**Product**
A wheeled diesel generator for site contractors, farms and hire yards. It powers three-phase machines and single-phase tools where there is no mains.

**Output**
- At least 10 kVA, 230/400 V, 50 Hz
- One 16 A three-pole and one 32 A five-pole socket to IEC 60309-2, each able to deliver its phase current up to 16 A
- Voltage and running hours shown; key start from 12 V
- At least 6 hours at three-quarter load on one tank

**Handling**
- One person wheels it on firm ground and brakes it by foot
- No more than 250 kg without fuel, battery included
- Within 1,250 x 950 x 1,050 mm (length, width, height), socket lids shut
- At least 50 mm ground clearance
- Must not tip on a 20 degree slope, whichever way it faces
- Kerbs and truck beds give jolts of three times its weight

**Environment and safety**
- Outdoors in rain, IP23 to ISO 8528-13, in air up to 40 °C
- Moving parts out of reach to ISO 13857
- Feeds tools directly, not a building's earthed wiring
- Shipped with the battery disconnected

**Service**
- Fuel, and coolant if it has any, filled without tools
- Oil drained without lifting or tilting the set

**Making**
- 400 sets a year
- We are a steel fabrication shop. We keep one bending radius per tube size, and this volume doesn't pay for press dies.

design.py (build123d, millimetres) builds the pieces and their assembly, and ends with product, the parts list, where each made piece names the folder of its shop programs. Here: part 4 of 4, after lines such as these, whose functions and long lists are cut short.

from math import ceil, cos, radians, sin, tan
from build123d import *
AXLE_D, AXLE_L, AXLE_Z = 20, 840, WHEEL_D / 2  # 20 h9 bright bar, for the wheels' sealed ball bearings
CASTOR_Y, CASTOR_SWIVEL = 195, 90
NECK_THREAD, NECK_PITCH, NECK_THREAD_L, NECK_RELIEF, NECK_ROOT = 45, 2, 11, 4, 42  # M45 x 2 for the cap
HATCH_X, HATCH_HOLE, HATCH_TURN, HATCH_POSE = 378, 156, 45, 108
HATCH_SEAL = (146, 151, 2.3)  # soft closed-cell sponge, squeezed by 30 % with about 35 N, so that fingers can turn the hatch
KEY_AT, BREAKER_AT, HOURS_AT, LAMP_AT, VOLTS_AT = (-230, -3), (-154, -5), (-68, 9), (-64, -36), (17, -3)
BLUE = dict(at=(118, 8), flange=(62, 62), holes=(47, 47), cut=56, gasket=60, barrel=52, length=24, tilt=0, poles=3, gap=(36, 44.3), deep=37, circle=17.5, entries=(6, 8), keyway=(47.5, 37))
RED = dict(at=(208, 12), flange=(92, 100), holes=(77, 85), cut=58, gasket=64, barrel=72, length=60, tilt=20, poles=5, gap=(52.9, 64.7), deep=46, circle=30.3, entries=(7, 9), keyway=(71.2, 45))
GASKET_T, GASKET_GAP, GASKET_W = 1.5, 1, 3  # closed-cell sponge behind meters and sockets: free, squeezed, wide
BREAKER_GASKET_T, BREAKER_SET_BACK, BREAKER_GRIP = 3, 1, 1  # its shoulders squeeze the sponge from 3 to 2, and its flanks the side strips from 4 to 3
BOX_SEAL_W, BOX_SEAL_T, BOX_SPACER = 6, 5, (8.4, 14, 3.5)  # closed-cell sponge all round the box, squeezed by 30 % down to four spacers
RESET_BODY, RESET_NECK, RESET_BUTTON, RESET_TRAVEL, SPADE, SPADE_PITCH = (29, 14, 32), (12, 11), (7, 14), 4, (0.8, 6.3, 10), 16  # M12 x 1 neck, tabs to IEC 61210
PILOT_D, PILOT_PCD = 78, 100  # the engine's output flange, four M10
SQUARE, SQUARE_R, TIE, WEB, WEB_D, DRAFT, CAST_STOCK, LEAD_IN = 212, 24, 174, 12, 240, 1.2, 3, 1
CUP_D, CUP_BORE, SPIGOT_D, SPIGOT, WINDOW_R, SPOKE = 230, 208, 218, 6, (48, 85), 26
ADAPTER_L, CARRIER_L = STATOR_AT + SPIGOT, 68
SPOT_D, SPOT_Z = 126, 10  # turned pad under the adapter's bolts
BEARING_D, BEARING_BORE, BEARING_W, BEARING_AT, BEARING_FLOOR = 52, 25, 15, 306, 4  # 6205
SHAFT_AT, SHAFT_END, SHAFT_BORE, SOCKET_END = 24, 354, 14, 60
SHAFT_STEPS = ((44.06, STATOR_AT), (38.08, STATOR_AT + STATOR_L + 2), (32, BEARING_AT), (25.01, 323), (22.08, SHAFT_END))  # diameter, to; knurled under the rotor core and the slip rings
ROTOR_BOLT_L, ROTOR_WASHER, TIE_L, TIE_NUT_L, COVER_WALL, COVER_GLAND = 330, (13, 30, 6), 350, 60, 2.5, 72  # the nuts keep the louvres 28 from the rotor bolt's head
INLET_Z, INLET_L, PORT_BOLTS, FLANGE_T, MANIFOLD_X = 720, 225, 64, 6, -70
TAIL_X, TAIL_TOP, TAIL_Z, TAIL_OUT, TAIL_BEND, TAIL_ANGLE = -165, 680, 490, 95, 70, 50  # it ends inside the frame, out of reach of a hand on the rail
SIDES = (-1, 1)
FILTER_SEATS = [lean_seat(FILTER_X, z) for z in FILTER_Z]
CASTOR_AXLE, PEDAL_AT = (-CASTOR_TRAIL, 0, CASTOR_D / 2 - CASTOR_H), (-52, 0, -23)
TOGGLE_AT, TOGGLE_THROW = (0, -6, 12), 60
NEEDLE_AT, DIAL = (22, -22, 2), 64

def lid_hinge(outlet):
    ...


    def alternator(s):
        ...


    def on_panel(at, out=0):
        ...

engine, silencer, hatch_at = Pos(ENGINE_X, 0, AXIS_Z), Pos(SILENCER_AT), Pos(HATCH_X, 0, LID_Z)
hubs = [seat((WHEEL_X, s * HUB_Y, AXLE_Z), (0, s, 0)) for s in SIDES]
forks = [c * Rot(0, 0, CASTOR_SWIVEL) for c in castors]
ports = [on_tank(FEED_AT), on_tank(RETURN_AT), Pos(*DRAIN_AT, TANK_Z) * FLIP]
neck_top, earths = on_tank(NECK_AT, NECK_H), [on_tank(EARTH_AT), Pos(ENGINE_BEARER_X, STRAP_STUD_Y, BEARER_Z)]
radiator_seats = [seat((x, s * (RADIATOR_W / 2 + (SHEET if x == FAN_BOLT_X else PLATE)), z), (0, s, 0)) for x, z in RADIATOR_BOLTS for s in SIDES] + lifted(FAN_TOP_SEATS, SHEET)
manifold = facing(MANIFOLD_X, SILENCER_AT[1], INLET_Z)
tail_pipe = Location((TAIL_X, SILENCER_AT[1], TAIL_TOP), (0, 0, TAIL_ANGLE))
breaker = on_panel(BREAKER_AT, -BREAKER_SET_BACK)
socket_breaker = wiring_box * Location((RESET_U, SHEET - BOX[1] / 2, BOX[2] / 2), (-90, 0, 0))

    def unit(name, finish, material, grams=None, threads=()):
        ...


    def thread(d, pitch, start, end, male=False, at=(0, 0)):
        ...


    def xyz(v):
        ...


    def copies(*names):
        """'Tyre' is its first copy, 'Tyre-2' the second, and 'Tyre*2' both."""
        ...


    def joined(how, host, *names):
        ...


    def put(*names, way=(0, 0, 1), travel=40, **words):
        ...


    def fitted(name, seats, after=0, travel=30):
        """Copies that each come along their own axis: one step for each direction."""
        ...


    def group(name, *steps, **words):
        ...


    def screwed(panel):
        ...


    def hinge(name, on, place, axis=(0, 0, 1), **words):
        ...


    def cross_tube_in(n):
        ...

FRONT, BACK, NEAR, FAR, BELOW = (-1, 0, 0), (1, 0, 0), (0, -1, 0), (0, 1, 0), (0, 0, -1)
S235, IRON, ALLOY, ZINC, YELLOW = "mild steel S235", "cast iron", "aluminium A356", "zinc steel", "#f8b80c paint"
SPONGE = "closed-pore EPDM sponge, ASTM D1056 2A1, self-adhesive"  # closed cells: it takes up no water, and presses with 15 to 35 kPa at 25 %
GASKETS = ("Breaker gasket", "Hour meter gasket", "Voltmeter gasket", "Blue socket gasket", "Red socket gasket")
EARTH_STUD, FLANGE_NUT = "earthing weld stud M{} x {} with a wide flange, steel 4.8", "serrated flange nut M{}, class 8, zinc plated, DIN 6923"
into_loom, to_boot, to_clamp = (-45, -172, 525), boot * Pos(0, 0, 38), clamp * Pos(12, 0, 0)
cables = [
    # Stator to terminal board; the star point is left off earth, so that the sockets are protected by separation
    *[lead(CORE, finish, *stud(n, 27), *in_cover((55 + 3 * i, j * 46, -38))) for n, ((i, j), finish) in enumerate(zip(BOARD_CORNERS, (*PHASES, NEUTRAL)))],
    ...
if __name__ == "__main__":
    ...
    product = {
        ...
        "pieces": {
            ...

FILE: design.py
            "Tie bolt": unit(f"long hexagon bolt M8 x {TIE_L}, 8.8, 30 of thread", "blackened steel", "bolt steel 23MnB4", threads=[thread(8, 1.25, 30 - TIE_L, -TIE_L, True)]),
            "Rotor bolt": unit(f"long hexagon bolt M12 x {ROTOR_BOLT_L}, 8.8, 40 of thread", ZINC, "bolt steel 23MnB4", threads=[thread(12, 1.75, 40 - ROTOR_BOLT_L, -ROTOR_BOLT_L, True)]),
            "Rotor washer": unit("thick washer DIN 7349 M12", ZINC, "steel C45"),
            "Tie nut": unit(f"hexagon coupling nut M8 x {TIE_NUT_L}", ZINC, S235, threads=[thread(8, 1.25, 0, TIE_NUT_L)]),
            "Axle pin": unit("roll pin 5 x 28", "blackened steel", "spring steel"),
            "Radiator washer": unit("large washer ISO 7093 M8", ZINC, S235),
            "Exhaust washer": unit("wedge lock washer pair DIN 25201 M8", "stainless steel", "stainless steel 316"),
            "Exhaust bolt": unit("ISO4017 M8x20", "stainless steel", "stainless steel 304"),
            "Toothed washer": unit("toothed lock washer DIN 6798 A M5", ZINC, "spring steel"),
            "Stud nut": unit(FLANGE_NUT.format(6), ZINC, S235, threads=[thread(6, 1, 0, 6)]),
            **{name: unit(FLANGE_NUT.format(8), ZINC, S235, threads=[thread(8, 1.25, 0, 8)]) for name in ("Earth nut", "Mount nut", "Bracket nut")},
            "Hatch seal": unit("ring {} x {} x {} of {}".format(*HATCH_SEAL, SPONGE), "black foam", "foam"),
            "Box seal": unit(f"strip {BOX_SEAL_W} x {BOX_SEAL_T} of {SPONGE}", "black foam", "foam"),  # its ends are bonded together under the box's floor
            **{name: unit(f"panel gasket {GASKET_T} thick of {SPONGE}", "black foam", "foam") for name in GASKETS[1:]},
            "Breaker gasket": unit(f"panel gasket {BREAKER_GASKET_T} thick of {SPONGE}", "black foam", "foam"),
            "Lid plug": unit("snap-in blanking plug for a 25 mm hole, nylon, domed head 30", "#25272b plastic", "PA6"),
            **{name: {"bought": size} for size, names in {
                "ISO4017 M6x12 with thread lock": ["Regulator bolt"], "ISO4017 M8x16 with thread lock": ["Castor bolt", "Radiator bolt"], "ISO4017 M8x20": ["Bracket bolt"],
                "ISO4017 M8x12 with thread lock": ["Earth bolt"], "ISO4017 M8x40": ["Hanger bolt"],
                "ISO4017 M10x30 with thread lock": ["Adapter bolt"], "ISO4017 M10x35": ["Engine bolt"],
                "ISO7045 M5x12 with thread lock": ["Fitting screw"], "ISO7045 M6x12 with thread lock": ["Filter screw", "Lid screw"], "ISO7380 M8x12 with thread lock": ["Cover screw"], "ISO7045 M4x12": ["Ring screw"],
                "TAPPING 4.2x13": ["Instrument screw"], "TAPPING 5.5x13": ["Panel screw"], "CLINCH M6": ["Clinch nut"],
                "ISO10511 M4": ["Ring nut"], "ISO7040 M10": ["Engine nut"], "ISO7089 M20": ["Axle washer"]}.items() for name in names}},
        "bodies": {
            "frame": copies("Control hoop"),  # engine, alternator and silencer shake as one on the rubber mounts
            "rotor": copies("Crankshaft", "Engine fan", "Rotor shaft", "Rotor core", "Field coil", "Rotor fan", "Rotor fan hub", "Bearing inner ring", "Slip rings", "Rotor washer", "Rotor bolt"),
            **{f"wheel {n}": copies(f"Tyre-{n}", f"Wheel disc-{n}") for n in (1, 2)},
            **{f"castor {part} {n}": [f"Castor {part}-{n}"] for part in ("fork", "wheel", "pedal") for n in (1, 2)},
            "key": copies("Key"), "breaker": copies("Breaker toggle"), "reset": copies("Reset button"), "needle": copies("Voltmeter needle"), "hatch": copies("Hatch"), "boot": copies("Terminal boot"), "lead clamp": copies("Lead clamp"),
            "blue lid": copies("Blue socket lid"), "red lid": copies("Red socket lid"), "fuel cap": copies("Fuel cap", "Fuel dial", "Fuel window"), "fuel level": copies("Fuel needle")},
        "joins": [
            *joined("weld", "Control hoop", "Radiator hoop", "Cross tube-1", "Near rail", "Far rail", "Tank bearer-1"),
            *joined("weld", "Radiator hoop", "Cross tube-2", "Near rail", "Far rail", "Tank bearer-2", "Engine bearer", "Radiator bearer", "Axle saddle*2"),
            *joined("weld", "Radiator bearer", "Radiator post*2"),
            *joined("weld", "Axle", "Axle saddle*2", "Axle collar*2"),
            *joined("weld", "Tank bearer", "Weld nut*8", "Bearer rib"),
            *joined("weld", "Engine bearer", "Earth stud-2"),
            *joined("weld", "Tank bottom", "Tank bearer*2", "Tank top", "Tank baffle*2", "Port boss-3"),
            *joined("weld", "Tank top", "Tank baffle*2", "Filler neck", "Port boss*2", "Mount boss*2", "Earth stud", "Battery tray"),
            *joined("weld", "Battery tray", "Weld stud*2"),
            *joined("weld", "Control tray", *[f"Weld stud-{n}" for n in range(3, 7)], "Tray earth stud-1"),
            *joined("weld", "Wiring box", "Tray earth stud-2"),
            *joined("weld", "Silencer bottom", "Silencer top", "Silencer baffle", "Tail pipe", "Silencer hanger", "Heat shield"),
            *joined("weld", "Silencer baffle", "Tail pipe"),
            *joined("weld", "Heat shield", "Silencer top"),
            *joined("weld", "Tail pipe", "Tail shield"),
            *joined("weld", "Inlet pipe", "Silencer top", "Exhaust flange"),
            *joined("press", "Axle", "Axle pin*2"),
            *joined("press", "Rotor shaft", "Crankshaft"),  # a taper that the rotor bolt draws tight
            *joined("press", "Rotor shaft", "Rotor core", "Rotor fan hub", "Bearing inner ring", "Slip rings"),
            *joined("press", "Near hood", "Clinch nut*3"),
            *joined("press", "Far hood", *[f"Clinch nut-{n}" for n in range(4, 7)]),
            *joined("glue", "Voltmeter", "Voltmeter glass"),  # fixed as the meter's maker fixes it
            *joined("glue", "Fuel cap", "Fuel dial", "Fuel window"),  # fixed as the cap's maker fixes them
            *joined("glue", "Hatch ring", "Hatch seal"),
            *joined("glue", "Control tray", "Box seal", *GASKETS),
            *joined("glue", "Battery strap", "Battery pad"),
            *joined("snap", "Silencer hanger", "Hanger grommet"),
            *joined("snap", "Control tray", "Hour meter", "Voltmeter"),
            *joined("snap", "Lid", "Lid plug*6")],
        "joints": [
            hinge("rotor", "frame", alternator(0)),
            *[hinge(f"wheel {n}", "frame", Pos(h.position), FAR) for n, h in enumerate(hubs, 1)],
            *[hinge(f"castor fork {n}", "frame", f) for n, f in enumerate(forks, 1)],
            *[hinge(f"castor wheel {n}", f"castor fork {n}", f * Pos(CASTOR_AXLE), FAR) for n, f in enumerate(forks, 1)],
            *[hinge(f"castor pedal {n}", f"castor fork {n}", f * Pos(PEDAL_AT), NEAR, range=[0, 15], holds_by=[f"Castor pedal-{n}", f"Castor fork-{n}"]) for n, f in enumerate(forks, 1)],
            hinge("key", "frame", on_panel(KEY_AT), BELOW, range=[0, 90], holds_by=["Key-1", "Key switch-1"]),  # run is 45, and it springs back from start
            hinge("breaker", "frame", breaker * Pos(TOGGLE_AT), FRONT, range=[0, TOGGLE_THROW], holds_by=["Breaker toggle-1", "Breaker-1"]),
            hinge("reset", "frame", socket_breaker, BELOW, type="slide", range=[0, RESET_TRAVEL], holds_by=["Reset button-1", "Socket breaker-1"]),
            hinge("needle", "frame", on_panel(VOLTS_AT) * Pos(NEEDLE_AT), BELOW, range=[0, 90], holds_by="load"),
            hinge("blue lid", "frame", on_panel(BLUE["at"]) * lid_hinge(BLUE), FRONT, range=[0, 120], holds_by="hand"),  # each lid's own spring shuts it
            hinge("red lid", "frame", on_panel(RED["at"]) * lid_hinge(RED), FRONT, range=[0, 120], holds_by="hand"),
            hinge("hatch", "frame", hatch_at, range=[0, HATCH_TURN], holds_by=["Hatch seal-1", "Hatch-1"]),  # lifts out at its open stop
            hinge("boot", "frame", to_boot, type="ball", slack=True), hinge("lead clamp", "frame", to_clamp, BACK, type="ball", slack=True),
            hinge("fuel cap", "frame", neck_top, range=[0, 2160], type="screw", pitch=NECK_PITCH, comes_out=True),
            hinge("fuel level", "fuel cap", neck_top * Pos(0, 0, 15.5), range=[-135, 135], holds_by="load")],
        "stops": [{"joint": "hatch", "at": at, "between": ["Hatch-1", "Hatch ring-1"]} for at in (0, HATCH_TURN)],
        "cables": cables,
        "rolls": {"along": [1, 0, 0], "wheels": [[f"wheel {n}", f"Tyre-{n}"] for n in (1, 2)]},
        "order": [  # weldments are coated before anything is screwed on, and cables and hoses go on before their covers
            put("Control hoop"), cross_tube_in(1), put("Near rail", "Far rail", way=BACK), put("Tank bearer-1", way=BACK, travel=200),
            *group("radiator end", put("Radiator hoop"), cross_tube_in(2), put("Radiator bearer", "Engine bearer", "Tank bearer-2", way=FRONT, travel=800),
                   put("Radiator post*2"), put("Axle saddle*2", way=BELOW), put("Axle", way=NEAR, travel=AXLE_L), *fitted("Axle collar", hubs, travel=110), way=BACK),
            put("Weld nut*8"), put("Bearer rib", "Earth stud-2"),
            *group("tank", put("Tank bottom"), put("Tank baffle*2", travel=130), put("Tank top", travel=130), put("Filler neck", "Mount boss*2", "Battery tray", "Earth stud"),
                   *fitted("Port boss", ports), put("Weld stud*2"), travel=800),
            *[step for n, way in ((1, NEAR), (2, FAR)) for step in (
                put(f"Tyre-{n}", f"Wheel disc-{n}", way=way, travel=90), put(f"Axle washer-{n}", way=way),
                put(*[f"Castor {part}-{n}" for part in ("plate", "fork", "wheel", "pedal")], way=BELOW))],
            put("Axle pin*2", way=FRONT), put("Castor bolt*8", way=BELOW),
            *fitted("Sealing ring", ports), put("Fuel standpipe*2", travel=140), put("Drain plug", way=BELOW), put("Fuel cap", "Fuel dial", "Fuel needle", "Fuel window", travel=160),
            put("Earth lug", "Cable lug-3"), put("Earth nut*2"), put("Battery", travel=200),
            *group("strap", put("Battery strap"), put("Battery pad", way=BELOW, travel=170), travel=220), put("Stud nut*2"),
            *[put(f"Mount lower plate-{n}", f"Mount rubber-{n}", f"Mount upper plate-{n}") for n in range(1, 5)], put("Mount nut*2", way=BELOW),
            *group("engine and alternator",
                   put("Engine block", "Starter", "Starter solenoid", "Crankshaft", "Engine fan"),
                   put("Fuel valve", path=[[16, 0, 0], [0, 0, 40], [200, 0, 0]]), put("Oil pressure switch", "Coolant switch", "Fuse box", "Cable lug*2", way=NEAR),
                   put("Earth bolt*2", "Fitting screw-9", "Fitting screw-10", way=NEAR), put("Engine foot", way=BELOW), put("Engine bolt*4"), put("Engine nut*4", way=BELOW),
                   *group("adapter", put("Adapter"), put("Tie bolt*4", way=BACK, travel=TIE_L + 10), way=FRONT, travel=70), put("Adapter bolt*4", way=FRONT),
                   *group("rotor", put("Rotor shaft"), put("Rotor core", "Field coil", way=FRONT, travel=SHAFT_END), put("Rotor fan", "Rotor fan hub", way=BACK),
                          put("Bearing inner ring", "Bearing outer ring", way=FRONT, travel=60), put("Slip rings", way=FRONT), way=FRONT, travel=80),
                   put("Rotor washer", way=FRONT), put("Rotor bolt", way=FRONT, travel=ROTOR_BOLT_L + 10), put("Stator core", "Stator casing", "Stator winding*2", way=FRONT, travel=320),
                   *group("carrier", put("Bearing carrier"), put("Bearing O ring", way=BACK, travel=70), way=FRONT, travel=120), put("Alternator foot", way=FRONT), put("Tie nut*4", way=FRONT),
                   put("Terminal block", "Brush holder", "Voltage regulator", "Alternator earth lug", way=FRONT), put("Toothed washer", way=FRONT), put("Fitting screw*7", way=FRONT),
                   put("Terminal lid", way=FRONT), put("Fitting screw-8", way=FRONT),
                   *group("cover", put("Alternator cover"), put("Cable gland-3", way=FRONT), put("Gland nut-3", way=BACK), way=FRONT), put("Cover screw*4", way=FRONT), travel=800),
            put("Mount nut-3", "Mount nut-4", travel=25), put("Mount nut-5", "Mount nut-6"),
            *group("radiator", put("Radiator"), *[put(f"Radiator stay-{n}", way=way) for n, way in ((1, NEAR), (2, FAR))],
                   *fitted("Radiator washer", radiator_seats[:8]), *fitted("Radiator bolt", radiator_seats[:8]), path=[[59, 0, 0], [0, 0, 720]]),
            put("Bracket bolt*4"), put("Bracket nut*4", way=BELOW), *[put(f"{side} fan guard", path=[[0, 60 * s, 0], [0, 0, 700]]) for s, side in zip(SIDES, ("Near", "Far"))], put("Top fan guard", travel=300),
            *fitted("Radiator washer", radiator_seats[8:], 8), *fitted("Radiator bolt", radiator_seats[8:], 8), put("Exhaust gasket", way=FRONT, travel=10),
            *group("silencer", put("Silencer bottom"), put("Tail pipe", way=BELOW, travel=70), put("Silencer baffle", travel=170), put("Silencer top", travel=170),
                   put("Silencer hanger", way=BELOW), put("Heat shield", travel=170), put("Tail shield", way=BELOW, travel=170), put("Inlet pipe", way=BACK, travel=INLET_L), put("Exhaust flange", way=BACK),
                   put("Hanger grommet", way=FRONT), put("Hanger sleeve", way=FRONT), path=[[0, -20, 0], [0, 0, 450]]),
            put("Exhaust washer*2", way=FRONT, travel=20), put("Exhaust bolt*2", way=FRONT, travel=24), put("Hanger bolt", way=FRONT, travel=50), put("Bracket nut-5", path=[[20, 0, 0], [0, 0, -100], [0, 250, 0]]),
            *group("control tray", put("Control tray"), put(*[f"Weld stud-{n}" for n in range(3, 7)], "Tray earth stud-1", way=BACK), put("Box seal", GASKETS[0], way=BACK), put(*GASKETS[1:], way=FRONT),
                   put("Key switch", "Key contact block", "Key", way=FRONT, travel=60), put("Key switch nut", way=BACK, travel=60), put("Lamp", "Lamp lens", way=FRONT), put("Lamp nut", way=BACK),
                   put("Hour meter", way=FRONT, travel=60), put("Voltmeter", "Voltmeter dial", "Voltmeter needle", "Voltmeter glass", way=FRONT, travel=60),
                   put("Blue socket", "Blue socket lid", way=FRONT), put("Red socket", "Red socket lid", way=FRONT), put("Breaker", "Breaker toggle", way=BACK),
                   put("Breaker strap", way=BACK, travel=60), put("Instrument screw*10", way=FRONT), put("Tray earth lug", way=BACK), put("Stud nut-7", "Box spacer*4", way=BACK),
                   *group("wiring box", put("Wiring box"), *[put(name, way=FRONT, travel=80) for name in ("Tray earth stud-2", "Tray earth lug-2", "Stud nut-8")],
                          put("Cable gland*2", "Earth gland", way=BELOW), put("Gland nut*2", "Earth gland nut"),
                          put("Socket breaker", "Reset button"), put("Socket breaker nut", way=BELOW), way=BACK, travel=80),
                   put(*[f"Stud nut-{n}" for n in range(3, 7)], way=BACK), way=FRONT, travel=170),
            *screwed("tray"), put("Tank guard", way=FRONT), *screwed("tank guard"), put("Radiator guard", way=BACK), *screwed("radiator guard"),
            *group("near guard", put("Near guard"), put("Charge regulator", way=FAR), put("Regulator bolt*4", way=NEAR), way=NEAR),
            put("Far guard", way=FAR), *screwed("side guards"),
            *group("near hood", put("Near hood"), put("Clinch nut*3", way=BELOW, travel=10), put("Fuel filter", way=FAR, travel=20), *fitted("Filter screw", FILTER_SEATS), way=NEAR, travel=160),
            *group("far hood", put("Far hood"), put(*[f"Clinch nut-{n}" for n in range(4, 7)], way=BELOW, travel=10), way=FAR, travel=160), *screwed("hood"),
            *group("lid", put("Lid"), put("Hatch ring"), put("Ring screw*6"), put("Ring nut*6", way=BELOW, travel=10), travel=60), put("Lid screw*6", travel=50), put("Lid plug*6"),
            put("Hatch seal"), put("Hatch", turn={"at": xyz(hatch_at.position), "axis": [0, 0, 1], "angle": HATCH_TURN}),
            *[put(end, path=[[0, 0, 40], [0, -150, 0]]) for end in ("Terminal boot", "Lead clamp")]],
        "show": [
            {"move": {"roll": 250, **{f"castor {part} {n}": to for part, to in (("fork", -CASTOR_SWIVEL), ("wheel", 360)) for n in (1, 2)}}, "seconds": 1.2},
            {"move": {"key": 90}, "seconds": 0.6}, {"light": True, "seconds": 0.2}, {"move": {"key": 45, "rotor": 720}, "seconds": 1.2},
            {"move": {"rotor": 1440, "red lid": 110}, "seconds": 0.9, "steady": True}, {"move": {"rotor": 2160, "breaker": TOGGLE_THROW}, "seconds": 0.9, "steady": True},
            {"move": {"rotor": 3000, "needle": 72}, "seconds": 1, "steady": True}],

        "tolerances": {  # the 6205's seats are k6 and H7; the shaft's collar is turned in one chucking with its socket, whose plug gauge stands within 0.2 of the end face
            "Rotor shaft": {"general": "ISO 2768-mK", "datums": [[0, 20, SHAFT_AT], [0, SHAFT_STEPS[0][0] / 2, (SHAFT_AT + SOCKET_END) / 2]],
                            "features": [{"at": [0, SHAFT_STEPS[3][0] / 2, BEARING_AT + BEARING_W / 2], "size": [-0.008, 0.005], "position": 0.05, "ra": 0.8},
                                         *[{"at": [0, d / 2, end - 10], "size": [-0.02, 0.02]} for d, end in (SHAFT_STEPS[n] for n in (0, 1, 4))],
                                         {"at": [0, 12, SHAFT_STEPS[3][1]], "place": 0.2}]},
            **{name: {"general": "ISO 2768-mK", "datums": [[0, SPIGOT_D / 2 - 1, length - SPIGOT], [0, SPIGOT_D / 2, length - SPIGOT / 2]],
                      "features": [{"at": [0, d / 2, z], "size": "H7", "position": 0.05, "ra": 1.6}, {"at": [0, SPIGOT_D / 2, length - SPIGOT / 2], "size": "H7", "ra": 1.6},
                                   {"at": [0, SQUARE / 2 - 6, 0], "place": 0.1}]}
               for name, length, d, z in (("Adapter", ADAPTER_L, PILOT_D, SPOT_Z / 2), ("Bearing carrier", CARRIER_L, BEARING_D, 2 * BEARING_FLOOR))}},
        # IP23 to ISO 8528-13, against rain: the louvres and the breaker's toggle are open to splashes
        "spec": {"size": [1130, 840, 930], "grams": 218000, "volts": 400, "watts": 9600, "ip": 23, "rpm": 3000, "use": "outdoor", "hot": {"Silencer top-1": 300, "Tail pipe-1": 250},
                 "loads": [{"joint": "rotor", "newton_metres": 38}],
                 "flows": [{"of": "exhaust gas", "bar": 0.1, "in": xyz((manifold * Pos(0, 0, 30)).position), "bore": 25,
                            "out": xyz((tail_pipe * Pos(TAIL_OUT - 30, 0, TAIL_Z - TAIL_TOP)).position)}]},
    }
